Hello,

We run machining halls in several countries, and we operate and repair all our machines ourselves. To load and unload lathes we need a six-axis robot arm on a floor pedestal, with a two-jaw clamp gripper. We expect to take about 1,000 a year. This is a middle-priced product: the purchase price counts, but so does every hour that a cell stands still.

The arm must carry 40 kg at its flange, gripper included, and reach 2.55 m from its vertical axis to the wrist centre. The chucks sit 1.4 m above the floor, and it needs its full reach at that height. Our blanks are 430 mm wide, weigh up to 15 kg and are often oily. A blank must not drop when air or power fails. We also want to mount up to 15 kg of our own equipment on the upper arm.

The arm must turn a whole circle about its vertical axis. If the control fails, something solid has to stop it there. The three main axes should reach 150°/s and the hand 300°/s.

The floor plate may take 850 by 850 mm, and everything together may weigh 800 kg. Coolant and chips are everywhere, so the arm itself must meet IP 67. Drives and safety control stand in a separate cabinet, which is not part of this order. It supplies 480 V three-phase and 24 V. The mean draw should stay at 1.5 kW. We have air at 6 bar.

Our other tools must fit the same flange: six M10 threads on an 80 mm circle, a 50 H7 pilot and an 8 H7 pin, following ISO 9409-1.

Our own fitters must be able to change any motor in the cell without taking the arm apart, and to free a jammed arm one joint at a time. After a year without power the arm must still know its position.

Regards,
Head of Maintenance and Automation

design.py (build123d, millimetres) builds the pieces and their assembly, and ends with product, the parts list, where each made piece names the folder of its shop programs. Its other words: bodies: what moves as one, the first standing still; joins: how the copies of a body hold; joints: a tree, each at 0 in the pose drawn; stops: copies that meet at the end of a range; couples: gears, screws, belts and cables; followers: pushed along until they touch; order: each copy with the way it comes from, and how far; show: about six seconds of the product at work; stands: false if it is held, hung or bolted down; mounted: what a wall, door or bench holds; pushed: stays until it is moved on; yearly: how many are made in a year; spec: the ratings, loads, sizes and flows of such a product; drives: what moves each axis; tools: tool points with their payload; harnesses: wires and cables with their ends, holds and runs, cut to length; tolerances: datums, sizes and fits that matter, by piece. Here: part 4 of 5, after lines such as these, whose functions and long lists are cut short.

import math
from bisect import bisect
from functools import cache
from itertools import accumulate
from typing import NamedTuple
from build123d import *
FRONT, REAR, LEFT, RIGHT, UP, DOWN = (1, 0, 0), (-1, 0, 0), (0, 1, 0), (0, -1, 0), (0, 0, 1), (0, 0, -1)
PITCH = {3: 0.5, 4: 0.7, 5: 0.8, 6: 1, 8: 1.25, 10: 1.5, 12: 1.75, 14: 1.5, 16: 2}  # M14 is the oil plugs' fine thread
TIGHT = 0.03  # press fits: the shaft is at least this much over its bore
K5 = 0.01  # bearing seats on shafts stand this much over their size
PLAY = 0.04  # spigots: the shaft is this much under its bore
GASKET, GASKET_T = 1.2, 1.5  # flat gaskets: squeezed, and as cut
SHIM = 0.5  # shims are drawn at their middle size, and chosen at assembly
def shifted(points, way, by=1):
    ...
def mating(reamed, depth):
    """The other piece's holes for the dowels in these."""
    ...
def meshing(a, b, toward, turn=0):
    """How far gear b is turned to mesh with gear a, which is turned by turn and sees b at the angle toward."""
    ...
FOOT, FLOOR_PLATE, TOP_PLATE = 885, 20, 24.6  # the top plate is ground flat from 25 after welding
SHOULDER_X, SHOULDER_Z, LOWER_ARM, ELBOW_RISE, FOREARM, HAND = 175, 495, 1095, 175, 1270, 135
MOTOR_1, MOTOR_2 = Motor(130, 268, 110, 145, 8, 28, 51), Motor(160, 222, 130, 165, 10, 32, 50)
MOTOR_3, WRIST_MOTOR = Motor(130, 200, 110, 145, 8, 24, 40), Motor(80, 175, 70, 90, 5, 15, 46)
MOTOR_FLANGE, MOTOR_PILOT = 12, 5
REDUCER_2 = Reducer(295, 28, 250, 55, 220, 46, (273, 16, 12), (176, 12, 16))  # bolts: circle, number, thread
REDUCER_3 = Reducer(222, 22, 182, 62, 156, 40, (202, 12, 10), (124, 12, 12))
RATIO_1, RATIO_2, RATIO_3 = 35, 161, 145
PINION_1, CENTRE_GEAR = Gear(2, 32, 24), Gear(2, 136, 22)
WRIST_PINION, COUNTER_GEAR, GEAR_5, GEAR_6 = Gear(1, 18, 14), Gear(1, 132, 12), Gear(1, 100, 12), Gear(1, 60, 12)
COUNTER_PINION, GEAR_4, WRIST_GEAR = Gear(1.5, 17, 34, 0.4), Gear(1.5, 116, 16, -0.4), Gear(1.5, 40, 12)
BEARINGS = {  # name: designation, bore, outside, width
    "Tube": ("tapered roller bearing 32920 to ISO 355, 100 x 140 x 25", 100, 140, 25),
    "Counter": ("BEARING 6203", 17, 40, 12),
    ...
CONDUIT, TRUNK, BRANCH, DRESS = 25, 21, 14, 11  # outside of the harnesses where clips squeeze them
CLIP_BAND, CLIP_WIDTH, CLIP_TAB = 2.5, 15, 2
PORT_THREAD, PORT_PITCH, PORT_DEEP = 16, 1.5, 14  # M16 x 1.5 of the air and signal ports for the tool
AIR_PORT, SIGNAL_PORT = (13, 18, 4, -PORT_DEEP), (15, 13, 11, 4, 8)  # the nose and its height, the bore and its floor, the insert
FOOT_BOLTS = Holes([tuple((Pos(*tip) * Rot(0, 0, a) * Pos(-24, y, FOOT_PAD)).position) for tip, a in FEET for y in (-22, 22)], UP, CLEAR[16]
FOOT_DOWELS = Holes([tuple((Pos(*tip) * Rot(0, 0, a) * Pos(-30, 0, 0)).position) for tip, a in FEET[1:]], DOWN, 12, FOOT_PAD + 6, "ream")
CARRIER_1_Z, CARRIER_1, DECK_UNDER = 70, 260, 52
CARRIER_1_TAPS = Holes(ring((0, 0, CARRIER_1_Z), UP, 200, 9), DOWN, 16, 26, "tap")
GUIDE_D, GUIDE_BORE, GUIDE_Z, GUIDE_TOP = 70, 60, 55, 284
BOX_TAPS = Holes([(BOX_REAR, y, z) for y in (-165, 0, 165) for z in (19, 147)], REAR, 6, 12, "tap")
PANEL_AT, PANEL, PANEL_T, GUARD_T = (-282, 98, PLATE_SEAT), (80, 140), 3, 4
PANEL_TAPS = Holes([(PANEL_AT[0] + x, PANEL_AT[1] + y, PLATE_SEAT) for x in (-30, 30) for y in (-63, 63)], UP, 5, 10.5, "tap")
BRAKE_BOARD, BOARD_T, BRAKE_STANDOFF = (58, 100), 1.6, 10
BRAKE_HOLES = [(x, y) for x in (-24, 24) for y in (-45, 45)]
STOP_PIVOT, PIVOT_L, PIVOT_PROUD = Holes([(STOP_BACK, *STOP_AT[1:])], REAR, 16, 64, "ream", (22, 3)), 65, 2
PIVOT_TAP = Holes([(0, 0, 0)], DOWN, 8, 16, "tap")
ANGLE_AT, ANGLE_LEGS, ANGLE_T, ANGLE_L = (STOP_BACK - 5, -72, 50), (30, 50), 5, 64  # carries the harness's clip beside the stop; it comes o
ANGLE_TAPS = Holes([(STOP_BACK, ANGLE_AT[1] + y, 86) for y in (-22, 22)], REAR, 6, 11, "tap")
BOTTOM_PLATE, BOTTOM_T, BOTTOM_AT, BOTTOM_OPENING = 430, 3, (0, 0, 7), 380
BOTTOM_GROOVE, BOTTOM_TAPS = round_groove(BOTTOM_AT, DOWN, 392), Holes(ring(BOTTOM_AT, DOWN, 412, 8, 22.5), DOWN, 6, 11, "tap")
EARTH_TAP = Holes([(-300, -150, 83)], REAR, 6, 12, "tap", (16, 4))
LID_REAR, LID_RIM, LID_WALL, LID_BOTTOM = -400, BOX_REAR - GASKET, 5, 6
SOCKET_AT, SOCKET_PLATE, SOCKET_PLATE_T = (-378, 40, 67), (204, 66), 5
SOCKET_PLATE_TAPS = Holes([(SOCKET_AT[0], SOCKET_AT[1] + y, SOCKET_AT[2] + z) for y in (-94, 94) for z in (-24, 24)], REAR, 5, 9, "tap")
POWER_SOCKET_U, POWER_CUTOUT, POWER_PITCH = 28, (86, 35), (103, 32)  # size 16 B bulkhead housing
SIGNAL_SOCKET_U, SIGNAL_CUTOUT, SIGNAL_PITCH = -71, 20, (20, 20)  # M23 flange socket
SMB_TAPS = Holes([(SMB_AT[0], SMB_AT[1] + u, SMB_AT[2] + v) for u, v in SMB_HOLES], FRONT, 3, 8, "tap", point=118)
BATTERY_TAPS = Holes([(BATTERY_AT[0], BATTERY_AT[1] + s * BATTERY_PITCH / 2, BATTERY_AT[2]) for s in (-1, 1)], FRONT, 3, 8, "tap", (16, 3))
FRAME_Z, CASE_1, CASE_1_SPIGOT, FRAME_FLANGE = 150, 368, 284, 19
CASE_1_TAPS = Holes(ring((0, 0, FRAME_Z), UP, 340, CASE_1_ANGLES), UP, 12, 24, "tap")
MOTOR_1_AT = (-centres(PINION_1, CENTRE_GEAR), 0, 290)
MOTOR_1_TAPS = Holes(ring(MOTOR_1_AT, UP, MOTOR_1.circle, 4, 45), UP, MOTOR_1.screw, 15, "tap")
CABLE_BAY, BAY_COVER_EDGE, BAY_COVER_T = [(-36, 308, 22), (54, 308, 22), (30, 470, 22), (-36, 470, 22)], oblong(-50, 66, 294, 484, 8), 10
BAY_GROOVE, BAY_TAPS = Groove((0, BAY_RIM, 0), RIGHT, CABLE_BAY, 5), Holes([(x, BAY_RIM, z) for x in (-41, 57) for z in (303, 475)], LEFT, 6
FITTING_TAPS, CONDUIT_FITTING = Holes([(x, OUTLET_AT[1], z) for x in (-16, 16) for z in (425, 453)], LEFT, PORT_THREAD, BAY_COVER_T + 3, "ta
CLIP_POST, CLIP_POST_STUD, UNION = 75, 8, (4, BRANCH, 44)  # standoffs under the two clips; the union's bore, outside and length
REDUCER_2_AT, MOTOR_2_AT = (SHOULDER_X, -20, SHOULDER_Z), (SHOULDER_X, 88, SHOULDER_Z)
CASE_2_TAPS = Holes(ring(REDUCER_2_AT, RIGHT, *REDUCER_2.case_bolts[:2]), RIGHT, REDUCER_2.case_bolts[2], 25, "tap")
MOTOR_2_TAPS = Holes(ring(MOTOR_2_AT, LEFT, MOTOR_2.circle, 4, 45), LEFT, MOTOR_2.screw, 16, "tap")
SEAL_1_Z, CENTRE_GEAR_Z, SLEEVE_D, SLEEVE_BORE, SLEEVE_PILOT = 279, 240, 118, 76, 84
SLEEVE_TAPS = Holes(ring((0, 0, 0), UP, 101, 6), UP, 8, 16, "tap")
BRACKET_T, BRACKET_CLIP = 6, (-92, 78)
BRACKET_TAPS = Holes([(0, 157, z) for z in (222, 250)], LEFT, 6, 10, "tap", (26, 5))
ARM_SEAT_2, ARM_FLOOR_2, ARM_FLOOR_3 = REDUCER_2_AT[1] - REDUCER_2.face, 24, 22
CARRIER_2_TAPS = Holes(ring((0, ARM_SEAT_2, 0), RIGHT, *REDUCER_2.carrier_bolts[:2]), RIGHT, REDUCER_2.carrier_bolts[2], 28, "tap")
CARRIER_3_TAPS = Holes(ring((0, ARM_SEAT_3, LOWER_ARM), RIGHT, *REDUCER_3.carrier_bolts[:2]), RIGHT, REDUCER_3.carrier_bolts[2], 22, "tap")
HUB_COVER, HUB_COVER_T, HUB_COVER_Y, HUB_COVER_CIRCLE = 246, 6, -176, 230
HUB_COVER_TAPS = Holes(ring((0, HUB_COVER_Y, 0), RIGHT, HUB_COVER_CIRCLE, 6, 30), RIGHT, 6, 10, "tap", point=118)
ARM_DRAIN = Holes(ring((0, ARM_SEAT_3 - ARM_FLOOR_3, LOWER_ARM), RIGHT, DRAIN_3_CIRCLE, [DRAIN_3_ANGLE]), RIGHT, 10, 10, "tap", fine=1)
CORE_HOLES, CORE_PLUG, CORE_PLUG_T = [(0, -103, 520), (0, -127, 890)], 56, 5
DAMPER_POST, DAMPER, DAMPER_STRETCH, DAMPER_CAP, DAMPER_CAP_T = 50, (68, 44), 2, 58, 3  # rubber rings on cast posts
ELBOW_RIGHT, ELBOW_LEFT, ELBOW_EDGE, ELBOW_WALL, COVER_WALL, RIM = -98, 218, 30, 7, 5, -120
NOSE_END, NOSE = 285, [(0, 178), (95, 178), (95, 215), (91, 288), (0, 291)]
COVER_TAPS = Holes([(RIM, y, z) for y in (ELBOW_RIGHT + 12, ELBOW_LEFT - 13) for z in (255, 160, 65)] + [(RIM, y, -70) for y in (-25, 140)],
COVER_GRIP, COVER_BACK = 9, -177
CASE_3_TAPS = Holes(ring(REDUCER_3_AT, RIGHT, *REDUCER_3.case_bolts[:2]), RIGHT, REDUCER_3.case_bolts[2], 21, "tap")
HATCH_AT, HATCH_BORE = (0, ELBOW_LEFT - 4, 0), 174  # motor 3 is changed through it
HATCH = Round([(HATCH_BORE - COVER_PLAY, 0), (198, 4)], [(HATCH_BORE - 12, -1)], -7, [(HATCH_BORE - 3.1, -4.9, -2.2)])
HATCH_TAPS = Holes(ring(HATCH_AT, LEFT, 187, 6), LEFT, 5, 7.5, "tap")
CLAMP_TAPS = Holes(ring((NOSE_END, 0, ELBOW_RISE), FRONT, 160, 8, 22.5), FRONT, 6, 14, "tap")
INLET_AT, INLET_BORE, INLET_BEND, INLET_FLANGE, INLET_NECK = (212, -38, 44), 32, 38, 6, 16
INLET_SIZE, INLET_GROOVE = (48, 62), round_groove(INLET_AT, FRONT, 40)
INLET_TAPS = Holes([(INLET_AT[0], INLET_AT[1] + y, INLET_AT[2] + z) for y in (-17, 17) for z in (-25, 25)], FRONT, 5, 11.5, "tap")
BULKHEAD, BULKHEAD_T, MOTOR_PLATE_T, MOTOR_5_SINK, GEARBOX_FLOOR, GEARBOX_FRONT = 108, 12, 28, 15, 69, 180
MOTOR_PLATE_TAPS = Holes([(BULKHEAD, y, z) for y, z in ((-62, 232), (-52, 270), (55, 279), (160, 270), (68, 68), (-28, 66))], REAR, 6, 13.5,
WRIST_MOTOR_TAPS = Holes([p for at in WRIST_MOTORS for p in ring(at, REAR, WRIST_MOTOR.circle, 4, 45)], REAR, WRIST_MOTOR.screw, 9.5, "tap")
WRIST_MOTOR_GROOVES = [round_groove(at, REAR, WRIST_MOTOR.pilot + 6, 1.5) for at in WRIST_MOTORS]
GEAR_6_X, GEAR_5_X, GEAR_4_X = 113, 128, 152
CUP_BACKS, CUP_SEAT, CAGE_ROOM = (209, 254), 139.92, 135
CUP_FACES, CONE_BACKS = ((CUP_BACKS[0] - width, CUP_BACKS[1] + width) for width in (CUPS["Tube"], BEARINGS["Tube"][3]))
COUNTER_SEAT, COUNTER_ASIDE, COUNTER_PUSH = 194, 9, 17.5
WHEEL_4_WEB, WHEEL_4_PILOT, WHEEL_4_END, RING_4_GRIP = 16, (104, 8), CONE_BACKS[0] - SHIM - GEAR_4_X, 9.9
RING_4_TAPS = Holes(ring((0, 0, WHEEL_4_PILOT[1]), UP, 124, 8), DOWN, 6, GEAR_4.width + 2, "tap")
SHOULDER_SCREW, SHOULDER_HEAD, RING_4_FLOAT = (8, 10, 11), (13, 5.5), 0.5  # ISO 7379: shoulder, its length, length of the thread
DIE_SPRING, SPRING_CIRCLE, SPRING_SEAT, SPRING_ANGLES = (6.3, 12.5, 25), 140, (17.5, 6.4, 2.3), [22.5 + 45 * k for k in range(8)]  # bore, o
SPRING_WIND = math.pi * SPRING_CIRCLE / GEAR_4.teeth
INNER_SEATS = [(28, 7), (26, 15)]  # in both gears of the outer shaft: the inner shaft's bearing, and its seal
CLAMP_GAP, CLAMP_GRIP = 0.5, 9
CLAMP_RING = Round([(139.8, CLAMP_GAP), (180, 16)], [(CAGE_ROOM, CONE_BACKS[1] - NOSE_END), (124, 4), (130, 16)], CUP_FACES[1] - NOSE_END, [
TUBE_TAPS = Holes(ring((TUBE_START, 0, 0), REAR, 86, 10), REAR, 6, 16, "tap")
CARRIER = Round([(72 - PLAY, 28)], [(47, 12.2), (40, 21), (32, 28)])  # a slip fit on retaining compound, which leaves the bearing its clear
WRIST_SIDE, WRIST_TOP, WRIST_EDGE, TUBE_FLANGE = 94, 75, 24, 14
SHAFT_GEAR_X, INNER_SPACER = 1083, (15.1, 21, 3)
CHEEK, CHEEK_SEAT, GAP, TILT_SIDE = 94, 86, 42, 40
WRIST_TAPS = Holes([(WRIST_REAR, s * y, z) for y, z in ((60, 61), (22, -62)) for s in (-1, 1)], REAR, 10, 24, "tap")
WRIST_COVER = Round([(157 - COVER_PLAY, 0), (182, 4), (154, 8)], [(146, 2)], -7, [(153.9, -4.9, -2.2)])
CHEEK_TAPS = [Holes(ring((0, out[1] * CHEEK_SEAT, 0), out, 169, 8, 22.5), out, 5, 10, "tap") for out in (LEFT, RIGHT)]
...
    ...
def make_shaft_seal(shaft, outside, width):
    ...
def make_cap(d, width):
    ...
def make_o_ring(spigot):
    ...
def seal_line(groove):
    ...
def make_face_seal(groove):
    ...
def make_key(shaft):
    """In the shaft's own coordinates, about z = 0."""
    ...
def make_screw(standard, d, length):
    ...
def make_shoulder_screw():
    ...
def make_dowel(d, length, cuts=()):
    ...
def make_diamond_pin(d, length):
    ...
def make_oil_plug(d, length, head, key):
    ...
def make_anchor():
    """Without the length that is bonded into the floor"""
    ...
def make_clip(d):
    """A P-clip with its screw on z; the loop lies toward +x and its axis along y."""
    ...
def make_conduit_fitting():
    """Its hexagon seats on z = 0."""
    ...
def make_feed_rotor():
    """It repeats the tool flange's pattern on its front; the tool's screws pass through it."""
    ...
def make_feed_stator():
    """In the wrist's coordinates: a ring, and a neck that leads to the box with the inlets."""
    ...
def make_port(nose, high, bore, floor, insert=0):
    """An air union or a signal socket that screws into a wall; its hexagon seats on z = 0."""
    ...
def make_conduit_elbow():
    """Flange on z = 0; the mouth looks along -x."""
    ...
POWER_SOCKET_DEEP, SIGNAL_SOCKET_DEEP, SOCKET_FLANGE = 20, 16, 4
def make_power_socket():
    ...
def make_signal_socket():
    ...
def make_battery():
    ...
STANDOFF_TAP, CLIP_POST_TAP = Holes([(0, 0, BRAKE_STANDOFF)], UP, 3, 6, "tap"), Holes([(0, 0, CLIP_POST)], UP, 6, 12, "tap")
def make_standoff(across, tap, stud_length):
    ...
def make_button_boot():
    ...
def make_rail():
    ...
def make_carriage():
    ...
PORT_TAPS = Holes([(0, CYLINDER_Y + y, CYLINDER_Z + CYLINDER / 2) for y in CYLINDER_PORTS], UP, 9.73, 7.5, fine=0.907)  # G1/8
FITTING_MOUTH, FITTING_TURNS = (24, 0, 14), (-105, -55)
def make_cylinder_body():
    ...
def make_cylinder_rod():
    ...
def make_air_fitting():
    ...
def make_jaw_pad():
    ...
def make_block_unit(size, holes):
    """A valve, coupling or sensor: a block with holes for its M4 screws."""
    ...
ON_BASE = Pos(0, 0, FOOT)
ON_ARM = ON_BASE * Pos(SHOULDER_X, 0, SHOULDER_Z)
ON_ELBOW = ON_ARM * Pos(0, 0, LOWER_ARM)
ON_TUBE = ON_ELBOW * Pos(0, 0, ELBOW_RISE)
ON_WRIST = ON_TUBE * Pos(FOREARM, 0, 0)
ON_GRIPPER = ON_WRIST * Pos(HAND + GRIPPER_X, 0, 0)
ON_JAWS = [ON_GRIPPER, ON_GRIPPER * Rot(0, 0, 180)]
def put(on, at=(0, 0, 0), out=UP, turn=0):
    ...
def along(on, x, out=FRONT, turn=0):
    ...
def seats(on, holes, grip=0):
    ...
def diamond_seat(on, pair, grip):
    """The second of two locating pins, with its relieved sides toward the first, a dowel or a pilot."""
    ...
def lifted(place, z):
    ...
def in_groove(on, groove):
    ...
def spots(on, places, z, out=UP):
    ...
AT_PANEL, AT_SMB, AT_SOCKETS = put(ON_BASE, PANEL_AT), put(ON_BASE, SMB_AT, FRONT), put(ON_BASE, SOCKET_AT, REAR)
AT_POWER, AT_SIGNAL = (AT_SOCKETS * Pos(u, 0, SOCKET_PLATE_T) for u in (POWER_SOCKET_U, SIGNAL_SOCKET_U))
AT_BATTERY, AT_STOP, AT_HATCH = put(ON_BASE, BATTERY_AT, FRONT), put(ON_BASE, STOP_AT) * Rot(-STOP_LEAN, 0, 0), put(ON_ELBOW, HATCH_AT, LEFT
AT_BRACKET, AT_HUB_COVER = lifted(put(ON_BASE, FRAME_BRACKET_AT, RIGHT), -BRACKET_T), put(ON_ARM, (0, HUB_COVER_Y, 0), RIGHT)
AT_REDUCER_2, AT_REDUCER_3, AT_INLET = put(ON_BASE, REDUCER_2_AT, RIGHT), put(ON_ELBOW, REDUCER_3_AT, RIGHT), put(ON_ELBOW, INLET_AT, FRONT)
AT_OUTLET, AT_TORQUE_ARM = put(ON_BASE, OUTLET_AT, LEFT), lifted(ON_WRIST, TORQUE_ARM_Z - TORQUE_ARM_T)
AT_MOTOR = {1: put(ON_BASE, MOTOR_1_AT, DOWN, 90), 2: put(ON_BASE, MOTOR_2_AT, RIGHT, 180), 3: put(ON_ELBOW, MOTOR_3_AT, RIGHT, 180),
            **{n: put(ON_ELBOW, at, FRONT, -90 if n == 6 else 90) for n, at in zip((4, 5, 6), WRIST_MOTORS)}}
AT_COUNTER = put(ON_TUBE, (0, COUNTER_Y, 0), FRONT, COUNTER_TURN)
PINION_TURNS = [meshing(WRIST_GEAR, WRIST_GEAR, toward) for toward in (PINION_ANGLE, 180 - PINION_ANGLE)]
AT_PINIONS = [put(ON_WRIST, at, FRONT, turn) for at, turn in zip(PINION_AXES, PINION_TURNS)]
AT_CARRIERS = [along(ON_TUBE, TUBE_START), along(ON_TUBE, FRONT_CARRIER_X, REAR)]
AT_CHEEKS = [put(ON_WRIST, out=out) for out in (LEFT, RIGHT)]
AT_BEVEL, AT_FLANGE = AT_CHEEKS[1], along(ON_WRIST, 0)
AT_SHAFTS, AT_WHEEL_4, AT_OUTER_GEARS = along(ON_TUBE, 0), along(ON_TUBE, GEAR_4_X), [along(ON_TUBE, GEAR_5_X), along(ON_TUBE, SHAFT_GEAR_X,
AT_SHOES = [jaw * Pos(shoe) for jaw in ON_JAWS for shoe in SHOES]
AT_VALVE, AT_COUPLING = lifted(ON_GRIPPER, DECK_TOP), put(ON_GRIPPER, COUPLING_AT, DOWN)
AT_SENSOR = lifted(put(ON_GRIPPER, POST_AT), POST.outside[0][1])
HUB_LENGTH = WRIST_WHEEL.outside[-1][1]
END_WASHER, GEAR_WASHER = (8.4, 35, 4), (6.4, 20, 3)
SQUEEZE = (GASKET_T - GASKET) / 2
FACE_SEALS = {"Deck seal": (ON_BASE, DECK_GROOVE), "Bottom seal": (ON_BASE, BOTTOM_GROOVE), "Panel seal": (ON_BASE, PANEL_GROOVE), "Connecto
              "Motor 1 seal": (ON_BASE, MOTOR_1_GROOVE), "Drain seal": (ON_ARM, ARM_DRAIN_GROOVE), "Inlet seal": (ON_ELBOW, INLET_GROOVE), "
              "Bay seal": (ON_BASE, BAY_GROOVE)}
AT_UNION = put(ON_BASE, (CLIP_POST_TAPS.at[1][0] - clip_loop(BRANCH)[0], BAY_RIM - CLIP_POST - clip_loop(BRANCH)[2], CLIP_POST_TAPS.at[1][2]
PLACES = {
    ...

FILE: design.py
    "Shaft seal": [put(at, (0, 0, CARRIER.inside[1][1]), DOWN) for at in AT_CARRIERS],  # like all lip seals, open toward the oil
    "Inner shaft seal": [put(at, (0, 0, INNER_SEATS[1][1]), DOWN) for at in AT_OUTER_GEARS],
    "Inner spacer": [put(at, out=DOWN) for at in AT_OUTER_GEARS],
    "Wrist gear": [lifted(AT_PINIONS[0], GEAR_FLOOR - HUB_LENGTH - GEAR_STAGGER), lifted(AT_PINIONS[1], GEAR_FLOOR - HUB_LENGTH), along(ON_TUBE, SHAFT_GEAR_X + INNER_SPACER[2])],
    "Small key": [lifted(AT_PINIONS[0], GEAR_FLOOR - PINION_KEY - GEAR_STAGGER), lifted(AT_PINIONS[1], GEAR_FLOOR - PINION_KEY), *[lifted(AT_SHAFTS, z) for z in INNER_KEYS[::-1]]],
    "Pinion shim": [lifted(at, PINION_SHOULDER) for at in AT_PINIONS],
    "Bevel shim": [lifted(AT_BEVEL, y) for y in (BEVEL_BEARING_Y - SHIM, BEVEL_BEARING_END)],
    "Tilt shim": [lifted(at, TILT_BEARING_Y + BEARINGS["Tilt"][3]) for at in AT_CHEEKS],
    "Bearing retainer": [put(ON_WRIST, at, REAR) for at in shifted(PINION_AXES, FRONT, GEAR_FLOOR)],
    "Gear washer": [put(at, (0, 0, GEAR_FLOOR - HUB_LENGTH - stagger), DOWN) for at, stagger in zip(AT_PINIONS, (GEAR_STAGGER, 0))],
    "Needle bearing": [lifted(at, NEEDLE_X) for at in AT_PINIONS],
    "Trunnion": [lifted(at, TILT_SIDE) for at in AT_CHEEKS],
    "Tilt seal": [lifted(at, TILT_SEAL_Y) for at in AT_CHEEKS],
    "Wrist cover": [lifted(at, CHEEK_SEAT) for at in AT_CHEEKS],
    "Cover seal": [lifted(at, CHEEK_SEAT + sum(WRIST_COVER.grooves[0][1:]) / 2) for at in AT_CHEEKS],
    "End washer": [lifted(AT_BEVEL, WHEEL_WEB_Y), along(ON_WRIST, -BEVEL_BACK, REAR)],
    "Rail": [put(ON_GRIPPER, (s * RAIL_X, 0, DECK_TOP)) for s in (-1, 1)],
    **dict.fromkeys(("Carriage", "Jaw shoe"), AT_SHOES),
    **dict.fromkeys(("Cylinder mount", "Cylinder", "Cylinder rod", "Jaw", "Jaw bar", "Jaw rack"), ON_JAWS),
    "Air fitting": [put(jaw, at, UP, turn) for jaw in ON_JAWS for at, turn in zip(PORT_TAPS.at, FITTING_TURNS)],
    "Jaw pad": [put(jaw, at, RIGHT) for jaw in ON_JAWS for at in shifted(PAD_TAPS.at, RIGHT, BAR_T)],
}
BEARING_PLACES = {
    "Tube": [along(ON_TUBE, x, out) for x, out in zip(CUP_BACKS, (REAR, FRONT))],
    "Counter": [lifted(AT_COUNTER, x) for x in (BULKHEAD - BEARINGS["Counter"][3], COUNTER_SEAT)],
    "Outer shaft": AT_CARRIERS,
    "Inner shaft": AT_OUTER_GEARS,
    "Pinion": [lifted(at, GEAR_FLOOR) for at in AT_PINIONS],
    "Tilt": [lifted(at, TILT_BEARING_Y) for at in AT_CHEEKS],
    "Bevel": [lifted(AT_BEVEL, BEVEL_BEARING_Y)],
    "Nose": [lifted(AT_FLANGE, NOSE_BEARING_X)],
    "Tail": [along(ON_WRIST, TAIL_CUP_X, REAR)],
}
CLIP_SIZES = {"Trunk clip": TRUNK, "Conduit clip": CONDUIT, "Branch clip": BRANCH, "Dress clip": DRESS}
CAP, BUTTON = "ISO4762", "ISO7380"
SCREWS = {  # name: standard, thread, length, places; all go in with thread lock, which also seals the threads in sheet
    "Foot screw": (CAP, 16, 50, seats(ON_BASE, FOOT_BOLTS)),
    "Carrier 1 screw": (CAP, 16, 40, seats(ON_BASE, CARRIER_1_TAPS, CARRIER_1_Z - DECK_UNDER)),
    "Centre wheel screw": (CAP, 8, 25, seats(lifted(ON_BASE, CENTRE_GEAR_Z), CENTRE_WHEEL_CUTS[0])),
    "Frame screw": (CAP, 12, 40, seats(ON_BASE, CASE_1_TAPS, FRAME_FLANGE)),
    "Motor 1 screw": (CAP, 8, 25, seats(ON_BASE, MOTOR_1_TAPS, MOTOR_FLANGE)),
    "Case 2 screw": (CAP, 12, 50, seats(ON_BASE, CASE_2_TAPS, REDUCER_2.thick)),
    "Motor 2 screw": (CAP, 10, 25, seats(ON_BASE, MOTOR_2_TAPS, MOTOR_FLANGE)),
    "Carrier 2 screw": (CAP, 16, 50, seats(ON_ARM, CARRIER_2_TAPS, ARM_FLOOR_2)),
    "Hub cover screw": (BUTTON, 6, 12, seats(ON_ARM, HUB_COVER_TAPS, HUB_COVER_T)),
    "Carrier 3 screw": (CAP, 12, 40, seats(ON_ARM, CARRIER_3_TAPS, ARM_FLOOR_3)),
    "Case 3 screw": (CAP, 10, 40, seats(ON_ELBOW, CASE_3_TAPS, REDUCER_3.thick)),
    "Motor 3 screw": (CAP, 8, 25, seats(AT_REDUCER_3, MOTOR_3_TAPS, MOTOR_FLANGE)),
    "Hatch screw": (BUTTON, 5, 10, seats(ON_ELBOW, HATCH_TAPS, HATCH.outside[1][1])),
    "Damper screw": (BUTTON, 6, 12, [lifted(at, DAMPER_CAP_T) for at in PLACES["Damper cap"]]),
    "Earth screw": (CAP, 6, 10, seats(ON_BASE, EARTH_TAP, 1)),
    "Angle screw": (CAP, 6, 12, seats(ON_BASE, ANGLE_TAPS, ANGLE_T)),
    "Bottom plate screw": (BUTTON, 6, 12, seats(ON_BASE, BOTTOM_TAPS, BOTTOM_T)),
    "Bracket screw, thread lock": (BUTTON, 6, 12, seats(ON_BASE, BRACKET_TAPS, BRACKET_T)),
    "Bay cover screw": (CAP, 6, 20, seats(ON_BASE, BAY_TAPS, BAY_COVER_T)),
    "Clip screw": (BUTTON, 6, 10, [lifted(at, CLIP_TAB) for name in CLIP_SIZES for at in PLACES[name]]),
    "Panel screw": (BUTTON, 5, 16, seats(ON_BASE, PANEL_TAPS, PANEL_T + GUARD_T)),
    "Brake board screw": (CAP, 3, 6, spots(AT_PANEL, BRAKE_HOLES, -BRAKE_STANDOFF - BOARD_T, DOWN)),
    "Box screw": (CAP, 6, 20, seats(ON_BASE, BOX_TAPS, LID_GRIP + GASKET)),
    "Connector plate screw": (BUTTON, 5, 12, seats(ON_BASE, SOCKET_PLATE_TAPS, SOCKET_PLATE_T)),
    "Power socket screw": (BUTTON, 4, 8, spots(AT_POWER, grid(0, POWER_PITCH), SOCKET_FLANGE)),
    "Signal socket screw": (CAP, 3, 8, spots(AT_SIGNAL, grid(0, SIGNAL_PITCH), SOCKET_FLANGE)),
    "Board screw": (CAP, 3, 8, seats(ON_BASE, SMB_TAPS, BOARD_T) + seats(ON_BASE, BATTERY_TAPS, 2)),
    "Clamp ring screw": (CAP, 6, 20, seats(ON_ELBOW, CLAMP_TAPS, CLAMP_GRIP)),
    "Tube screw": (CAP, 6, 30, seats(ON_TUBE, TUBE_TAPS, WHEEL_4_WEB)),
    "Motor plate screw": (CAP, 6, 40, seats(ON_ELBOW, MOTOR_PLATE_TAPS, MOTOR_PLATE_T)),
    "Wrist motor screw": (CAP, 5, 20, seats(ON_ELBOW, WRIST_MOTOR_TAPS, MOTOR_FLANGE)),
    "Inlet screw": (CAP, 5, 16, seats(ON_ELBOW, INLET_TAPS, INLET_FLANGE) + seats(ON_BASE, OUTLET_TAPS, INLET_FLANGE)),
    "Elbow cover screw": (CAP, 6, 20, seats(ON_ELBOW, COVER_TAPS, COVER_GRIP + GASKET)),
    "Wrist screw": (CAP, 10, 35, seats(ON_WRIST, WRIST_TAPS, TUBE_FLANGE)),
    "Retainer screw": (BUTTON, 5, 12, seats(ON_WRIST, RETAINER_TAPS, RETAINER_NIP + RETAINER_T)),
    "Gear screw": (CAP, 6, 16, [lifted(at, GEAR_WASHER[2]) for at in PLACES["Gear washer"]]),
    "Tilt wheel screw": (CAP, 6, 45, seats(ON_WRIST, TRUNNION_TAPS[0], WHEEL_WEB_Y - TILT_SIDE)),
    "Trunnion screw": (CAP, 6, 30, seats(ON_WRIST, TRUNNION_TAPS[1], TRUNNION_GRIP)),
    "End screw, thread lock": (CAP, 8, 16, [lifted(at, END_WASHER[2]) for at in PLACES["End washer"]]),
    "Left cover screw": (BUTTON, 5, 12, seats(ON_WRIST, CHEEK_TAPS[0], WRIST_COVER.outside[1][1])),
    "Right cover screw": (BUTTON, 5, 12, seats(ON_WRIST, CHEEK_TAPS[1], WRIST_COVER.outside[1][1])),
    "Torque arm screw": (BUTTON, 6, 16, seats(ON_WRIST, TORQUE_TAPS, TORQUE_ARM_T) + seats(ON_WRIST, STATOR_TAP, TORQUE_ARM_T)),
    "Tool screw": (CAP, 10, 70, seats(AT_FLANGE, TOOL_TAPS, FEED_L + ADAPTER_GRIP)),
    "Back plate screw": (CAP, 8, 25, seats(ON_GRIPPER, BACK_TAPS, ADAPTER_FLANGE)),
    "Deck screw": (CAP, 6, 25, seats(ON_GRIPPER, DECK_EDGE_TAPS, BACK_T) + seats(ON_GRIPPER, GUSSET_BACK_TAPS, BACK_T)),
    "Gusset screw": (CAP, 6, 25, seats(ON_GRIPPER, GUSSET_TOP_TAPS, DECK_T)),
    "Rib screw": (CAP, 6, 16, seats(ON_GRIPPER, RIB_TAPS, DECK_RIB_T)),
    "Rack guide screw": (CAP, 5, 35, seats(ON_GRIPPER, RACK_GUIDE_TAPS, RACK_GUIDE_T)),
    "Jaw top screw": (BUTTON, 5, 16, seats(ON_JAWS, JAW_TOP_TAPS, JAW_TOP_T)),
    "Rail screw": (CAP, 5, 20, seats(ON_GRIPPER, RAIL_TAPS, RAIL_GRIP)),
    "Shoe screw": (CAP, 5, 25, seats(AT_SHOES, CARRIAGE_TAPS, SHOE_T)),
    "Jaw screw": (CAP, 8, 25, seats(ON_JAWS, JAW_TAPS, JAW_T)),
    "Cylinder screw": (CAP, 6, 25, seats(ON_JAWS, CYLINDER_TAPS, MOUNT_T)),
    "Mount screw": (CAP, 8, 25, seats(ON_JAWS, MOUNT_TAPS, DECK_T)),
    "Valve screw": (CAP, 4, 45, seats(ON_GRIPPER, VALVE_TAPS, VALVE[2])),
    "Coupling screw": (CAP, 4, 35, seats(ON_GRIPPER, COUPLING_TAPS, COUPLING[2])),
    "Post screw": (CAP, 6, 25, seats(ON_GRIPPER, POST_TAP, DECK_T)),
    "Sensor screw": (CAP, 4, 20, [lifted(AT_SENSOR, SENSOR[2])]),
}
SEALS = {"Guide seal": (GUIDE_D, 90, 10), "Tube seal": (110, 130, 12), "Shaft seal": (28, 40, 7), "Inner shaft seal": (17, 26, 6), "Tilt seal": (80, 95, 8), "Nose seal": (50, 68, 8)}
O_RINGS = {"Reducer 1 seal": CASE_1_SPIGOT, "Reducer 2 seal": REDUCER_2.spigot, "Reducer 3 seal": REDUCER_3.spigot, "Motor 3 seal": MOTOR_3.pilot, "Motor 2 seal": MOTOR_2.pilot, "Clamp ring seal": round(CUP_SEAT), "Cover seal": 157, "Hatch seal": HATCH_BORE}


def copies(name, piece):
    return [place * piece for place in PLACES[name]]


def screws(name):
    return [place * make_screw(*SCREWS[name][:3]) for place in SCREWS[name][3]]


def face_seal(name):
    on, groove = FACE_SEALS[name]
    return in_groove(on, groove) * make_face_seal(groove)


def rings(name, inner):
    piece = make_bearing_ring(name, inner)
    return [place * piece for place in BEARING_PLACES[name]]


if __name__ == "__main__":
    assembly = Compound(children=[
        Pos(0, 0, 0) * make_floor_plate(),  # Floor plate-1
        Pos(0, 0, FLOOR_PLATE) * make_column_shell(),  # Column shell-1
        Pos(0, 0, FLOOR_PLATE) * make_column_front(),  # Column front-1
        Pos(0, 0, FOOT - TOP_PLATE) * make_top_plate(),  # Top plate-1
        *copies("Floor anchor", make_anchor()),  # Floor anchor
        *copies("Guide pin", make_dowel(12, 28)),  # Guide pin
        diamond_seat(ON_BASE, mating(FOOT_DOWELS, 14), -14) * make_diamond_pin(12, 28),  # Foot diamond pin-1

        ON_BASE * make_base(),  # Base-1
        lifted(ON_BASE, GUIDE_Z) * make_guide_tube(),  # Guide tube-1
        AT_STOP * make_stop_pin(),  # Stop pin-1
        lifted(put(ON_BASE, STOP_PIVOT.at[0], FRONT), -PIVOT_PROUD) * make_dowel(STOP_PIVOT.d + 2 * K5, PIVOT_L, [PIVOT_TAP]),  # Stop pivot-1
        ON_BASE * make_clip_angle(),  # Clip angle-1
        put(ON_BASE, BOTTOM_AT, DOWN) * make_bottom_plate(),  # Bottom plate-1
        AT_PANEL * make_button_panel(),  # Button panel-1
        lifted(AT_PANEL, PANEL_T) * make_button_guard(),  # Button guard-1
        lifted(AT_PANEL, -BRAKE_STANDOFF - BOARD_T) * make_brake_board(),  # Brake release board-1
        *copies("Button boot", make_button_boot()),  # Button boot
        *copies("Standoff", make_standoff(5.5, STANDOFF_TAP, STANDOFF_TAP.depth)),  # Standoff
        along(ON_BASE, LID_RIM - SQUEEZE) * make_box_gasket(),  # Box gasket-1
        ON_BASE * make_connector_box(),  # Connector box-1
        AT_SOCKETS * make_connector_plate(),  # Connector plate-1
        AT_POWER * make_power_socket(),  # Power socket-1
        AT_SIGNAL * make_signal_socket(),  # Signal socket-1
        *copies("Air port", make_port(*AIR_PORT)),  # Air port
        *copies("Signal port", make_port(*SIGNAL_PORT)),  # Signal port
        AT_SMB * make_measurement_board(),  # Measurement board-1
        AT_BATTERY * make_battery(),  # Backup battery-1
        ON_BASE * make_hollow_carrier(),  # Reducer 1 carrier-1
        ON_BASE * make_hollow_case(),  # Reducer 1 case-1
        lifted(ON_BASE, CENTRE_GEAR_Z) * make_hollow_input(),  # Reducer 1 input-1
        lifted(ON_BASE, FRAME_Z + 6) * make_o_ring(CASE_1_SPIGOT),  # Reducer 1 seal-1
        lifted(ON_BASE, CENTRE_GEAR_Z) * make_centre_wheel(),  # Centre wheel-1
        ON_BASE * make_frame(),  # Frame-1
        put(ON_BASE, (0, 0, SEAL_1_Z), DOWN) * make_shaft_seal(*SEALS["Guide seal"]),  # Guide seal-1
        ON_BASE * make_bay_cover(),  # Bay cover-1
        face_seal("Bay seal"),  # Bay seal-1
        *copies("Conduit fitting", make_conduit_fitting()),  # Conduit fitting
        *copies("Clip post", make_standoff(10, CLIP_POST_TAP, CLIP_POST_STUD)),  # Clip post
        AT_UNION * make_ring(*UNION),  # Air union-1
        AT_MOTOR[1] * make_motor(MOTOR_1),  # Motor 1-1
        put(ON_BASE, MOTOR_1_AT, DOWN, meshing(CENTRE_GEAR, PINION_1, 180)) * make_rotor(MOTOR_1, PINION_1),  # Rotor 1-1
        face_seal("Motor 1 seal"),  # Motor 1 seal-1
        AT_BRACKET * make_harness_bracket(),  # Harness bracket-1
        AT_REDUCER_2 * make_reducer_case(REDUCER_2),  # Reducer 2 case-1
        AT_REDUCER_2 * make_reducer_carrier(REDUCER_2),  # Reducer 2 carrier-1
        AT_MOTOR[2] * make_input_gear(MOTOR_2, MOTOR_2_AT[1] - REDUCER_2_AT[1]),  # Reducer 2 input-1
        lifted(AT_REDUCER_2, -6) * make_o_ring(REDUCER_2.spigot),  # Reducer 2 seal-1
        AT_MOTOR[2] * make_motor(MOTOR_2),  # Motor 2-1
        AT_MOTOR[2] * make_rotor(MOTOR_2),  # Rotor 2-1
        lifted(AT_MOTOR[2], MOTOR_PILOT / 2) * make_o_ring(MOTOR_2.pilot),  # Motor 2 seal-1
        ON_ARM * make_lower_arm(),  # Lower arm-1
        AT_HUB_COVER * make_hub_cover(),  # Hub cover-1
        *[put(ON_ARM, at, LEFT) * make_cap(CORE_PLUG + 3 * TIGHT, CORE_PLUG_T) for at in CORE_HOLES],  # Core plug
        *copies("Damper cap", make_damper_cap()),  # Damper cap
        *copies("Damper", make_damper()),  # Damper
        AT_REDUCER_3 * make_reducer_case(REDUCER_3, MOTOR_3),  # Reducer 3 case-1
        AT_REDUCER_3 * make_reducer_carrier(REDUCER_3, capped=False),  # Reducer 3 carrier-1
        AT_MOTOR[3] * make_input_gear(MOTOR_3, REDUCER_3.deep),  # Reducer 3 input-1
        lifted(AT_REDUCER_3, -6) * make_o_ring(REDUCER_3.spigot),  # Reducer 3 seal-1
        AT_MOTOR[3] * make_motor(MOTOR_3, [MOTOR_3_CLIP_TAP]),  # Motor 3-1
        AT_MOTOR[3] * make_rotor(MOTOR_3),  # Rotor 3-1
        lifted(AT_MOTOR[3], MOTOR_PILOT / 2) * make_o_ring(MOTOR_3.pilot),  # Motor 3 seal-1
        ON_ELBOW * make_elbow_housing(),  # Elbow housing-1
        along(ON_ELBOW, RIM - GASKET - SQUEEZE) * make_elbow_gasket(),  # Elbow gasket-1
        ON_ELBOW * make_elbow_cover(),  # Elbow cover-1
        AT_HATCH * make_motor_hatch(),  # Motor hatch-1
        lifted(AT_HATCH, sum(HATCH.grooves[0][1:]) / 2) * make_o_ring(HATCH_BORE),  # Hatch seal-1
        ON_ELBOW * make_motor_plate(),  # Motor plate-1
        *copies("Plate dowel", make_dowel(6, 16)),  # Plate dowel
        *copies("Plate diamond pin", make_diamond_pin(6, 16)),  # Plate diamond pin
        *copies("Wrist motor", make_motor(WRIST_MOTOR)),  # Wrist motor
        *copies("Wrist rotor", make_rotor(WRIST_MOTOR, WRIST_PINION)),  # Wrist rotor
        *copies("Wrist motor seal", make_face_seal(WRIST_MOTOR_GROOVES[0])),  # Wrist motor seal
        AT_COUNTER * make_countershaft(),  # Countershaft-1
        lifted(AT_COUNTER, GEAR_6_X) * make_counter_wheel(),  # Counter wheel-1
        AT_WHEEL_4 * make_axis_4_wheel(),  # Axis 4 wheel-1
        lifted(AT_WHEEL_4, WHEEL_4_PILOT[1] - GEAR_4.width) * make_axis_4_ring(),  # Axis 4 ring-1
        along(ON_TUBE, CONE_BACKS[0], REAR) * make_ring(100.2, 120, SHIM),  # Tube shim-1
        AT_OUTER_GEARS[0] * make_axis_5_wheel(),  # Axis 5 wheel-1
        along(ON_TUBE, GEAR_6_X + GEAR_6.width, REAR) * make_axis_6_wheel(),  # Axis 6 wheel-1
        along(ON_TUBE, CUP_BACKS[0]) * make_bearing_spacer(),  # Bearing spacer-1
        along(ON_TUBE, NOSE_END) * make_clamp_ring(),  # Clamp ring-1
        along(ON_TUBE, NOSE_END + sum(CLAMP_RING.grooves[0][1:]) / 2) * make_o_ring(CUP_SEAT),  # Clamp ring seal-1
        along(ON_TUBE, NOSE_END + CLAMP_RING.outside[-1][1], REAR) * make_shaft_seal(*SEALS["Tube seal"]),  # Tube seal-1
        ON_TUBE * make_forearm_tube(),  # Forearm tube-1
        *copies("Bearing carrier", make_bearing_carrier()),  # Bearing carrier
        *copies("Shaft seal", make_shaft_seal(*SEALS["Shaft seal"])),  # Shaft seal
        AT_SHAFTS * make_outer_shaft(),  # Outer drive shaft-1
        AT_SHAFTS * make_inner_shaft(),  # Inner drive shaft-1
        *copies("Inner shaft seal", make_shaft_seal(*SEALS["Inner shaft seal"])),  # Inner shaft seal
        *copies("Inner spacer", make_ring(*INNER_SPACER)),  # Inner spacer
        AT_OUTER_GEARS[1] * make_shaft_gear(),  # Shaft gear-1
        *copies("Wrist gear", make_wrist_gear()),  # Wrist gear
        *copies("Small key", make_key(15)),  # Small key
        lifted(AT_COUNTER, COUNTER_KEY) * make_key(20),  # Large key-1
        face_seal("Deck seal"),  # Deck seal-1
        face_seal("Bottom seal"),  # Bottom seal-1
        face_seal("Panel seal"),  # Panel seal-1
        face_seal("Connector plate seal"),  # Connector plate seal-1
        face_seal("Arm seal"),  # Arm seal-1
        face_seal("Drain seal"),  # Drain seal-1
        *copies("Inlet seal", make_face_seal(INLET_GROOVE)),  # Inlet seal
        face_seal("Motor plate seal"),  # Motor plate seal-1
        face_seal("Wrist seal"),  # Wrist seal-1
        *copies("Wrist dowel", make_dowel(8, 16)),  # Wrist dowel
        *copies("Wrist diamond pin", make_diamond_pin(8, 16)),  # Wrist diamond pin
        ON_WRIST * make_wrist_fork(),  # Wrist fork-1
        AT_PINIONS[0] * make_hypoid_pinion(GEAR_STAGGER, 1, PINION_TURNS[0]),  # Hypoid pinion 5-1
        AT_PINIONS[1] * make_hypoid_pinion(0, -1, PINION_TURNS[1]),  # Hypoid pinion 6-1
        *copies("Pinion shim", make_ring(15.1, 21, SHIM)),  # Pinion shim
        lifted(AT_PINIONS[0], GEAR_FLOOR - GEAR_STAGGER) * make_gear_spacer(),  # Gear spacer-1
        *copies("Bearing retainer", make_bearing_retainer()),  # Bearing retainer
        *copies("Gear washer", make_ring(*GEAR_WASHER)),  # Gear washer
        *copies("Needle bearing", make_ring(PINION_SHANK + PLAY, *NEEDLE)),  # Needle bearing
        AT_CHEEKS[0] * make_hypoid_wheel(1),  # Hypoid wheel 5-1
        lifted(AT_CHEEKS[0], TILT_SIDE + TRUNNION.outside[-1][1]) * make_wheel_shim(),  # Wheel shim-1
        AT_BEVEL * make_hypoid_wheel(-1),  # Hypoid wheel 6-1
        *copies("Bevel shim", make_ring(25.1, 35, SHIM)),  # Bevel shim
        *copies("Wrist cover", make_wrist_cover()),  # Wrist cover
        *copies("Cover seal", make_o_ring(O_RINGS["Cover seal"])),  # Cover seal
        ON_WRIST * make_tilt_housing(),  # Tilt housing-1
        *copies("Trunnion", make_trunnion()),  # Trunnion
        *copies("Tilt shim", make_tilt_shim()),  # Tilt shim
        seats(ON_WRIST, TILT_DOWEL, -7)[0] * make_dowel(6, 40),  # Tilt dowel-1
        *copies("Tilt seal", make_shaft_seal(*SEALS["Tilt seal"])),  # Tilt seal
        AT_BEVEL * make_bevel_pinion(),  # Bevel pinion-1
        along(ON_WRIST, 0, REAR) * make_bevel_wheel(),  # Bevel wheel-1
        *copies("End washer", make_ring(*END_WASHER)),  # End washer
        lifted(AT_FLANGE, TAIL_CUP_X) * make_preload_spacer(),  # Preload spacer-1
        lifted(AT_FLANGE, -BEVEL_FACE) * make_bevel_spacer(),  # Bevel spacer-1
        lifted(AT_FLANGE, TAIL_BEARING_X - SHIM) * make_ring(30.1, 42, SHIM),  # Flange shim-1
        lifted(AT_FLANGE, TILT_REAR) * make_cap(TILT_BORE + TIGHT, 8),  # Sealing cap-1
        along(ON_WRIST, TILT_NOSE, REAR) * make_shaft_seal(*SEALS["Nose seal"]),  # Nose seal-1
        AT_FLANGE * make_tool_flange(),  # Tool flange-1
        *copies("Oil plug", make_oil_plug(14, 12, 19, 6)),  # Oil plug
        seats(ON_ARM, ARM_DRAIN)[0] * make_oil_plug(10, 8, 14, 5),  # Drain plug-1
        *copies("Trunk clip", make_clip(TRUNK)),  # Trunk clip
        *copies("Conduit clip", make_clip(CONDUIT)),  # Conduit clip
        *copies("Branch clip", make_clip(BRANCH)),  # Branch clip
        *copies("Dress clip", make_clip(DRESS)),  # Dress clip
        *copies("Conduit elbow", make_conduit_elbow()),  # Conduit elbow
        lifted(AT_FLANGE, HAND) * make_feed_rotor(),  # Feed-through rotor-1
        ON_WRIST * make_feed_stator(),  # Feed-through stator-1
        AT_TORQUE_ARM * make_torque_arm(),  # Torque arm-1
        lifted(AT_FLANGE, HAND + FEED_L) * make_tool_adapter(),  # Tool adapter-1
        ON_GRIPPER * make_back_plate(),  # Back plate-1
        ON_GRIPPER * make_gripper_deck(),  # Gripper deck-1
        *copies("Gusset", make_gusset()),  # Gusset
        along(ON_GRIPPER, DECK_FRONT) * make_deck_rib(),  # Deck rib-1
        ON_GRIPPER * make_rack_guide(),  # Rack guide-1
        lifted(ON_GRIPPER, RACK_Z) * make_jaw_pinion(),  # Jaw pinion-1
        put(ON_GRIPPER, (0, 0, DECK_TOP - 1), DOWN) * make_dowel(PINION_AXLE.d + 2 * K5, 36),  # Pinion axle-1
        *copies("Jaw rack", make_jaw_rack()),  # Jaw rack
        *copies("Rail", make_rail()),  # Rail
        *copies("Carriage", make_carriage()),  # Carriage
        *copies("Jaw shoe", make_jaw_shoe()),  # Jaw shoe
        *copies("Jaw", make_jaw()),  # Jaw
        lifted(ON_JAWS[0], JAW_TOP_TAPS.at[0][2]) * make_left_jaw_top(),  # Left jaw top-1
        lifted(ON_JAWS[1], JAW_TOP_TAPS.at[0][2]) * make_right_jaw_top(),  # Right jaw top-1
        *copies("Jaw bar", make_jaw_bar()),  # Jaw bar
        *copies("Jaw pad", make_jaw_pad()),  # Jaw pad
        *copies("Cylinder mount", make_cylinder_mount()),  # Cylinder mount
        *copies("Cylinder", make_cylinder_body()),  # Cylinder
        *copies("Cylinder rod", make_cylinder_rod()),  # Cylinder rod
        *copies("Air fitting", make_air_fitting()),  # Air fitting
        AT_VALVE * make_block_unit(VALVE, [p[:2] for p in VALVE_TAPS.at]),  # Valve-1
        AT_COUPLING * make_block_unit(COUPLING, about(COUPLING_TAPS.at, COUPLING_AT, DOWN)),  # Supply coupling-1
        put(ON_GRIPPER, POST_AT) * make_sensor_post(),  # Sensor post-1
        AT_SENSOR * Pos(0, -SENSOR_OFFSET) * make_block_unit(SENSOR, [(0, SENSOR_OFFSET)]),  # Part sensor-1
        *rings("Tube", False),  # Tube bearing outer ring
        *rings("Tube", True),  # Tube bearing inner ring
        *rings("Counter", False),  # Counter bearing outer ring
        *rings("Counter", True),  # Counter bearing inner ring
        *rings("Outer shaft", False),  # Outer shaft bearing outer ring
        *rings("Outer shaft", True),  # Outer shaft bearing inner ring
        *rings("Inner shaft", False),  # Inner shaft bearing outer ring
        *rings("Inner shaft", True),  # Inner shaft bearing inner ring
        *rings("Pinion", False),  # Pinion bearing outer ring
        *rings("Pinion", True),  # Pinion bearing inner ring
        *rings("Tilt", False),  # Tilt bearing outer ring
        *rings("Tilt", True),  # Tilt bearing inner ring
        *rings("Bevel", False),  # Bevel bearing outer ring
        *rings("Bevel", True),  # Bevel bearing inner ring
        *rings("Nose", False),  # Nose bearing outer ring
        *rings("Nose", True),  # Nose bearing inner ring
        *rings("Tail", False),  # Tail bearing outer ring
        *rings("Tail", True),  # Tail bearing inner ring
        *screws("Foot screw"),  # Foot screw
        *screws("Carrier 1 screw"),  # Carrier 1 screw
        *screws("Centre wheel screw"),  # Centre wheel screw
        *screws("Frame screw"),  # Frame screw
        *screws("Motor 1 screw"),  # Motor 1 screw
        *screws("Case 2 screw"),  # Case 2 screw
        *screws("Motor 2 screw"),  # Motor 2 screw
        *screws("Carrier 2 screw"),  # Carrier 2 screw
        *screws("Hub cover screw"),  # Hub cover screw
        *screws("Carrier 3 screw"),  # Carrier 3 screw
        *screws("Case 3 screw"),  # Case 3 screw
        *screws("Motor 3 screw"),  # Motor 3 screw
        *screws("Hatch screw"),  # Hatch screw
        *screws("Damper screw"),  # Damper screw
        *screws("Earth screw"),  # Earth screw
        *screws("Angle screw"),  # Angle screw
        *screws("Bottom plate screw"),  # Bottom plate screw
        *screws("Bracket screw, thread lock"),  # Bracket screw, thread lock
        *screws("Bay cover screw"),  # Bay cover screw
        *screws("Clip screw"),  # Clip screw
        *screws("Panel screw"),  # Panel screw
        *screws("Brake board screw"),  # Brake board screw
        *screws("Box screw"),  # Box screw
        *screws("Connector plate screw"),  # Connector plate screw
        *screws("Power socket screw"),  # Power socket screw
        *screws("Signal socket screw"),  # Signal socket screw
        *screws("Board screw"),  # Board screw
        *screws("Clamp ring screw"),  # Clamp ring screw
        *screws("Tube screw"),  # Tube screw
        *copies("Split wheel screw", make_shoulder_screw()),  # Split wheel screw
        *copies("Split wheel spring", make_ring(*DIE_SPRING[:2], DIE_SPRING[2] - SPRING_WIND)),  # Split wheel spring
        *screws("Motor plate screw"),  # Motor plate screw
        *screws("Wrist motor screw"),  # Wrist motor screw
        *screws("Inlet screw"),  # Inlet screw
        *screws("Elbow cover screw"),  # Elbow cover screw
        *screws("Wrist screw"),  # Wrist screw
        *screws("Retainer screw"),  # Retainer screw
        *screws("Gear screw"),  # Gear screw
        *screws("Tilt wheel screw"),  # Tilt wheel screw
        *screws("Trunnion screw"),  # Trunnion screw
        *screws("End screw, thread lock"),  # End screw, thread lock
        *screws("Left cover screw"),  # Left cover screw
        *screws("Right cover screw"),  # Right cover screw
        *screws("Torque arm screw"),  # Torque arm screw
        *screws("Tool screw"),  # Tool screw
        *screws("Back plate screw"),  # Back plate screw
        *screws("Deck screw"),  # Deck screw
        *screws("Gusset screw"),  # Gusset screw
        *screws("Rib screw"),  # Rib screw
        *screws("Rack guide screw"),  # Rack guide screw
        *screws("Jaw top screw"),  # Jaw top screw
        *screws("Rail screw"),  # Rail screw
        *screws("Shoe screw"),  # Shoe screw
        *screws("Jaw screw"),  # Jaw screw
        *screws("Cylinder screw"),  # Cylinder screw
        *screws("Mount screw"),  # Mount screw
        *screws("Valve screw"),  # Valve screw
        *screws("Coupling screw"),  # Coupling screw
        *screws("Post screw"),  # Post screw
        *screws("Sensor screw"),  # Sensor screw
    ])


# ---- The product
def each(*names):
    """All copies of these pieces."""
    count = lambda name: len(SCREWS[name][3]) if name in SCREWS else len(PLACES.get(name, CORE_HOLES if name == "Core plug" else [0]))
    return [f"{name}-{k + 1}" for name in names for k in range(count(name))]


def some(name, *numbers):
    return [f"{name}-{n}" for n in numbers]


def half(side, *names):
    """The copies on the left (0) or right (1) jaw."""
    return [copy for name in names for n in [len(each(name)) // 2] for copy in each(name)[side * n:side * n + n]]


def inner(name, n=1):
    return f"{name} bearing inner ring-{n}"


def outer(name, n=1):
    return f"{name} bearing outer ring-{n}"


def point(on, *at):
    return [round(v, 2) for v in (on * Pos(*at)).position] if at else point(on, 0, 0, 0)


def way(on, direction):
    return [round(v, 4) for v in (on * Pos(direction)).position - on.position]


def tapped(*patterns):
    return [{"male": False, "d": h.d, "pitch": h.pitch, "from": list(at), "to": list(shifted([at], h.out, -h.depth)[0])} for h in patterns for at in h.at]


def stud(d, length, fine=None):
    return [{"male": True, "d": d, "pitch": fine or PITCH[d], "from": [0, 0, 0], "to": [0, 0, -length]}]


def bought(name, material, finish, grams, threads=()):
    return {"bought": name, "material": material, "finish": finish, "grams": grams, **({"threads": threads} if threads else {})}


def bearing_entry(name, share):
    designation, bore, outside, width = BEARINGS[name]
    return {"bought": designation} if designation.startswith("BEARING") else bought(designation, "bearing steel 100Cr6", "ground steel", round(share * 0.0047 * (outside ** 2 - bore ** 2) * width))


def step(what, direction=None, travel=0):
    return {"put": [what] if isinstance(what, str) else what, **({"from": list(direction), "travel": travel} if direction else {})}


def screwed(name, *numbers):
    """The step that puts in these screws, along their own axis."""
    _, _, length, places = SCREWS[name]
    return step(some(name, *numbers) if numbers else each(name), way(places[numbers[0] - 1 if numbers else 0], UP), length + 70)


def bearing(name, n, direction, travel):
    return step([outer(name, n), inner(name, n)], direction, travel)


def group(name, steps, direction, travel):
    return [{"group": name, "steps": steps}, step("@" + name, direction, travel)]


CLIPS = each(*CLIP_SIZES)
CLIP_PLACES = dict(zip(CLIPS, [at for name in CLIP_SIZES for at in PLACES[name]]))


def with_screws(*clips):
    return [copy for clip in clips for copy in (clip, f"Clip screw-{CLIPS.index(clip) + 1}")]


def clipped(*clips):
    return [s for clip in clips for s in (step(clip, way(CLIP_PLACES[clip], UP), 40), screwed("Clip screw", CLIPS.index(clip) + 1))]


def sealed(name, parts, seal, direction, travel):
    """A unit with the O-ring on its spigot, which goes in first."""
    return group(name, [step(parts), step(seal, [-v for v in direction], 70)], direction, travel)


IRON, CAST_ALLOY, ALLOY, MILD, GEAR_STEEL, SHAFT_STEEL = "ductile iron", "aluminium A356", "aluminium 6061-T6", "mild steel S235", "case-hardening steel 16MnCr5", "alloy steel 42CrMo4"
WHITE, GREY = "#d2d4d2 paint", "#b4b4b4 paint"
MADE = [  # material, finish, pieces
    (MILD, GREY, ["Floor plate", "Column shell", "Column front", "Top plate"]),
    (IRON, WHITE, ["Base", "Frame", "Lower arm", "Forearm tube", "Tilt housing"]),
    (CAST_ALLOY, WHITE, ["Connector box", "Elbow housing", "Elbow cover", "Wrist fork"]),
    (MILD, WHITE, ["Button panel", "Button guard", "Connector plate", "Harness bracket", "Hub cover", "Bottom plate", "Damper cap"]),
    (ALLOY, WHITE, ["Clamp ring", "Wrist cover", "Motor hatch"]),
    (ALLOY, "aluminium", ["Motor plate", "Bearing carrier", "Tool adapter", "Back plate", "Gripper deck", "Jaw", "Jaw shoe", "Cylinder mount", "Sensor post", "Gusset", "Rack guide", "Left jaw top", "Right jaw top"]),
    (MILD, "zinc steel", ["Clip angle"]),
    ("phosphor bronze", "bronze", ["Jaw pinion"]),
    (ALLOY, "black anodised aluminium", ["Jaw bar"]),
    (GEAR_STEEL, "steel", ["Countershaft", "Axis 4 wheel", "Axis 4 ring"]),
    (SHAFT_STEEL, "steel", ["Centre wheel", "Counter wheel", "Axis 5 wheel", "Axis 6 wheel", "Shaft gear", "Wrist gear"]),
    (SHAFT_STEEL, "steel", ["Stop pin", "Trunnion", "Tool flange", "Outer drive shaft", "Inner drive shaft", "Jaw rack"]),
    ("structural steel S355", "steel", ["Guide tube", "Bearing spacer", "Bearing retainer", "Gear spacer", "Bevel spacer", "Preload spacer"]),
    ("stainless spring steel 301", "stainless steel", ["Tilt shim", "Wheel shim"]),
    ("rubber NBR", "grey rubber", ["Damper", "Box gasket", "Elbow gasket"]),
    ("FR4", "green plastic", ["Brake release board", "Measurement board"]),
    (ALLOY, WHITE, ["Bay cover"]),
    ("structural steel S355", WHITE, ["Torque arm"]),
    (ALLOY, "black anodised aluminium", ["Deck rib"]),
]
SERVO = "AC servo motor 480 V {} kW, {} N m at {} A, 5000 rpm at most, with resolver and 24 V holding brake {} N m"
MOTOR_WIRES = {1: (1.5, 9), 2: (4, 18), 3: (1, 7.5), 4: (0.5, 2.5), 5: (0.5, 2.5), 6: (0.5, 2.5)}  # mm2, amps
SERVOS = {name: SERVO.format(kw, torque, MOTOR_WIRES[n][1], brake) for name, n, kw, torque, brake in (("1", 1, 4.4, 14, 16), ("2", 2, 5.5, 27, 36), ("3", 3, 3.3, 12, 16), ("wrist", 4, 1, 3.2, 4.5))}
CYCLOIDAL = "two-stage cycloidal reducer with main bearings, {} N m rated, ratio {}"
REDUCERS = {1: "hollow " + CYCLOIDAL.format(1960, RATIO_1), 2: CYCLOIDAL.format(3720, RATIO_2), 3: CYCLOIDAL.format(1600, RATIO_3)}
HYPOID = "hypoid gear set 4:60, offset 22, case-hardened and lapped as a pair, {} hand"  # hypoid and bevel pairs come matched from a gear maker
BEVEL_SET = "straight bevel gear set, module 3.25, 15:20, hardened and lapped"
RAIL_SET = "linear ball guideway, size 20, rail 500 long with two carriages of 17.8 kN"
AIR_CYLINDER = "double-acting air cylinder to ISO 21287, bore 40, stroke 25, extended rod"
FEED_THROUGH = "rotary feed-through for a robot flange ISO 9409-1-80: one air channel, 10 bar, and a slip ring of 5 tracks, 60 V, 1 A"
PIECES = {
    **{name: {"folder": name.lower().replace(" ", "_"), "material": material, "finish": finish} for material, finish, names in MADE for name in names},
    **{name: {"bought": f"{standard} M{d}x{length}"} for name, (standard, d, length, _) in SCREWS.items()},
    **{f"{name} bearing {which} ring": bearing_entry(name, share) for name in BEARINGS for which, share in (("inner", 0.45), ("outer", 0.55))},
    **{name: bought("rotary shaft seal {} x {} x {}, type A, nbr".format(*size), "rubber NBR", "black rubber", round(size[1] * size[2] / 22)) for name, size in SEALS.items()},
    **{name: bought(f"O-ring {d - 4} x {CORD}, NBR", "rubber NBR", "black rubber", round(d / 80, 1)) for name, d in O_RINGS.items()},
    **{name: bought(f"O-ring {seal_line(groove).length / math.pi - groove.cord:.0f} x {groove.cord}, NBR", "rubber NBR", "black rubber", round(seal_line(groove).length * groove.cord ** 2 / 1000, 1)) for name, (_, groove) in FACE_SEALS.items()},
    "Motor 1": bought(SERVOS["1"], "aluminium", WHITE, 12500), "Rotor 1": bought(SERVOS["1"], "steel", "steel", 4500),
    "Motor 2": bought(SERVOS["2"], "aluminium", WHITE, 16500), "Rotor 2": bought(SERVOS["2"], "steel", "steel", 5500),
    "Motor 3": bought(SERVOS["3"], "aluminium", "black paint", 9000, tapped(MOTOR_3_CLIP_TAP)), "Rotor 3": bought(SERVOS["3"], "steel", "steel", 3200),
    "Wrist motor": bought(SERVOS["wrist"], "aluminium", "black paint", 3100), "Wrist rotor": bought(SERVOS["wrist"], "steel", "steel", 1000),
    "Reducer 1 case": bought(REDUCERS[1], "steel", "dark grey paint", 21000, tapped(CASE_1_TAPS)),
    "Reducer 1 carrier": bought(REDUCERS[1], "steel", "steel", 30000, tapped(CARRIER_1_TAPS)),
    "Reducer 1 input": bought(REDUCERS[1], "steel", "steel", 5500, tapped(SLEEVE_TAPS)),
    "Reducer 2 case": bought(REDUCERS[2], "steel", WHITE, 15000), "Reducer 2 input": bought(REDUCERS[2], "steel", "steel", 700),
    "Reducer 2 carrier": bought(REDUCERS[2], "steel", "steel", 23500, tapped(reducer_taps(REDUCER_2))),

    "Reducer 3 case": bought(REDUCERS[3], "steel", WHITE, 8500, tapped(MOTOR_3_TAPS)), "Reducer 3 input": bought(REDUCERS[3], "steel", "steel", 400),
    "Reducer 3 carrier": bought(REDUCERS[3], "steel", "steel", 11500, tapped(reducer_taps(REDUCER_3))),
    "Hypoid pinion 5": bought(HYPOID.format("right"), GEAR_STEEL, "steel", 230, tapped(pinion_tap(GEAR_STAGGER))), "Hypoid wheel 5": bought(HYPOID.format("right"), GEAR_STEEL, "steel", 1600),
    "Hypoid pinion 6": bought(HYPOID.format("left"), GEAR_STEEL, "steel", 210, tapped(pinion_tap(0))), "Hypoid wheel 6": bought(HYPOID.format("left"), GEAR_STEEL, "steel", 1530),
    "Bevel pinion": bought(BEVEL_SET, GEAR_STEEL, "steel", 280, tapped(BEVEL_END_TAP)), "Bevel wheel": bought(BEVEL_SET, GEAR_STEEL, "steel", 220),
    "Needle bearing": bought("drawn cup needle bearing HK1816, 18 x 24 x 16", "bearing steel 100Cr6", "steel", 18),
    "Small key": bought("parallel key DIN 6885 A 5 x 5 x 14", "steel C45", "steel", 2.5), "Large key": bought("parallel key DIN 6885 A 6 x 6 x 14", "steel C45", "steel", 3.6),
    "End washer": bought("shaft end washer 8.4 x 35 x 4", "steel", "blackened steel", 28), "Gear washer": bought("shaft end washer 6.4 x 20 x 3", "steel", "blackened steel", 7),
    "Tube shim": bought("shim ring 100 x 120 x 0.5, steel, DIN 988", "steel", "steel", 13), "Inner spacer": bought("spacer ring 15 x 21 x 3, ground", "steel", "steel", 4),
    "Pinion shim": bought("shim ring 15 x 21 x 0.5, steel, DIN 988", "steel", "steel", 0.7), "Bevel shim": bought("shim ring 25 x 35 x 0.5, steel, DIN 988", "steel", "steel", 1.8),  # chosen to set the mesh
    "Split wheel screw": bought("shoulder screw 8 x 10, M6, ISO 7379, 12.9", "alloy steel 12.9", "blackened steel", 11, stud(RING_4_TAPS.d, SHOULDER_SCREW[2])),
    "Split wheel spring": bought("die spring ISO 10243, extra heavy load, 12.5 x 25 free, 58 N/mm", "spring steel", "yellow paint", 10),
    "Flange shim": bought("shim ring 30 x 42 x 0.5, steel, DIN 988", "steel", "steel", 2.7),
    "Wrist motor seal": bought("O-ring 74 x 1.5, NBR", "rubber NBR", "black rubber", 0.5),
    "Sealing cap": bought(f"rubber-covered sealing cap {TILT_BORE} x 8", "steel", "grey rubber", 40), "Core plug": bought("cup plug DIN 443, 56", "steel", WHITE, 45),
    "Guide pin": {"bought": "ISO2338 12x28"}, "Plate dowel": {"bought": "ISO2338 6x16"}, "Wrist dowel": {"bought": "ISO2338 8x16"}, "Tilt dowel": {"bought": "ISO2338 6x40"},
    **{f"{name} diamond pin": bought(f"diamond locating pin {d} x {length}, hardened and ground", "steel", "ground steel", round(d * d * length / 270)) for name, d, length in (("Foot", 12, 28), ("Plate", 6, 16), ("Wrist", 8, 16))},
    "Oil plug": bought("screw plug DIN908 M14x1.5 with captive seal", MILD, "zinc steel", 18, stud(14, 12)),
    "Drain plug": bought("screw plug DIN908 M10x1 with captive seal", MILD, "zinc steel", 7, stud(ARM_DRAIN.d, 8, ARM_DRAIN.fine)),
    "Stop pivot": bought("hardened pull dowel 16 m6 x 65 with M8 thread, steel, ISO 8735", "bearing steel 100Cr6", "ground steel", 94, tapped(PIVOT_TAP)),
    "Pinion axle": bought("hardened dowel pin 12 m6 x 36, steel, ISO 8734", "bearing steel 100Cr6", "ground steel", 32),
    "Floor anchor": bought("bonded floor anchor M20 with nut and washer", "steel", "zinc steel", 200),
    **{name: bought(f"rubber-lined P-clip {d}", "steel", "zinc steel", round(11 + d / 2)) for name, d in CLIP_SIZES.items()},
    "Conduit elbow": bought("flanged 90 degree conduit fitting, IP68, with strain relief and a resin barrier round the wires", "aluminium", "black paint", 130),
    "Conduit fitting": bought("straight fitting M16 x 1.5 for conduit of 10 bore, IP68, with captive O-ring", "PA6", "grey plastic", 6, stud(PORT_THREAD, -CONDUIT_FITTING.start, PORT_PITCH)),
    "Clip post": bought(f"hexagon standoff M6 x {CLIP_POST} with a stud {CLIP_POST_STUD} long", "steel", "zinc steel", 49, stud(6, CLIP_POST_STUD) + tapped(CLIP_POST_TAP)),
    "Air union": bought("in-line rotary push-in union with ball bearing, 6 mm tube, 10 bar", "brass", "nickel", 35),  # its lower half turns with the hose
    "Feed-through rotor": bought(FEED_THROUGH, "aluminium", "aluminium", 900), "Feed-through stator": bought(FEED_THROUGH, "aluminium", "aluminium", 550, tapped(STATOR_TAP)),
    "Air port": bought("push-in bulkhead union M16 x 1.5, 6 mm tube, 10 bar, with captive O-ring", "brass", "nickel", 38, stud(PORT_THREAD, PORT_DEEP, PORT_PITCH)),
    "Signal port": bought("A-coded M12 wall socket with an M16 x 1.5 shank, 5 contacts, 60 V, 4 A", "brass", "nickel", 24, stud(PORT_THREAD, PORT_DEEP, PORT_PITCH)),
    "Power socket": bought("modular heavy-duty bulkhead socket 16 B, 500 V, 6 crimp contacts of 40 A to 6 mm2 and 28 of 16 A to 2.5 mm2", "aluminium", "light grey paint", 260),
    "Signal socket": bought("M23 flange socket, 6 contacts", "brass", "nickel", 45),
    "Backup battery": bought("lithium backup battery pack 3.6 V 8.5 Ah, primary, with protection diode and fuse", "ABS", "blue plastic", 70),
    "Standoff": bought("hexagon standoff M3 x 10 with a stud 6 long", "brass", "nickel", 2.2, stud(3, STANDOFF_TAP.depth) + tapped(STANDOFF_TAP)),
    "Button boot": bought("push button sealing boot 12", "silicone", "light grey rubber", 1),
    "Rail": bought(RAIL_SET, "bearing steel", "blackened steel", 1100), "Carriage": bought(RAIL_SET, "bearing steel", "blackened steel", 300, tapped(CARRIAGE_TAPS)),
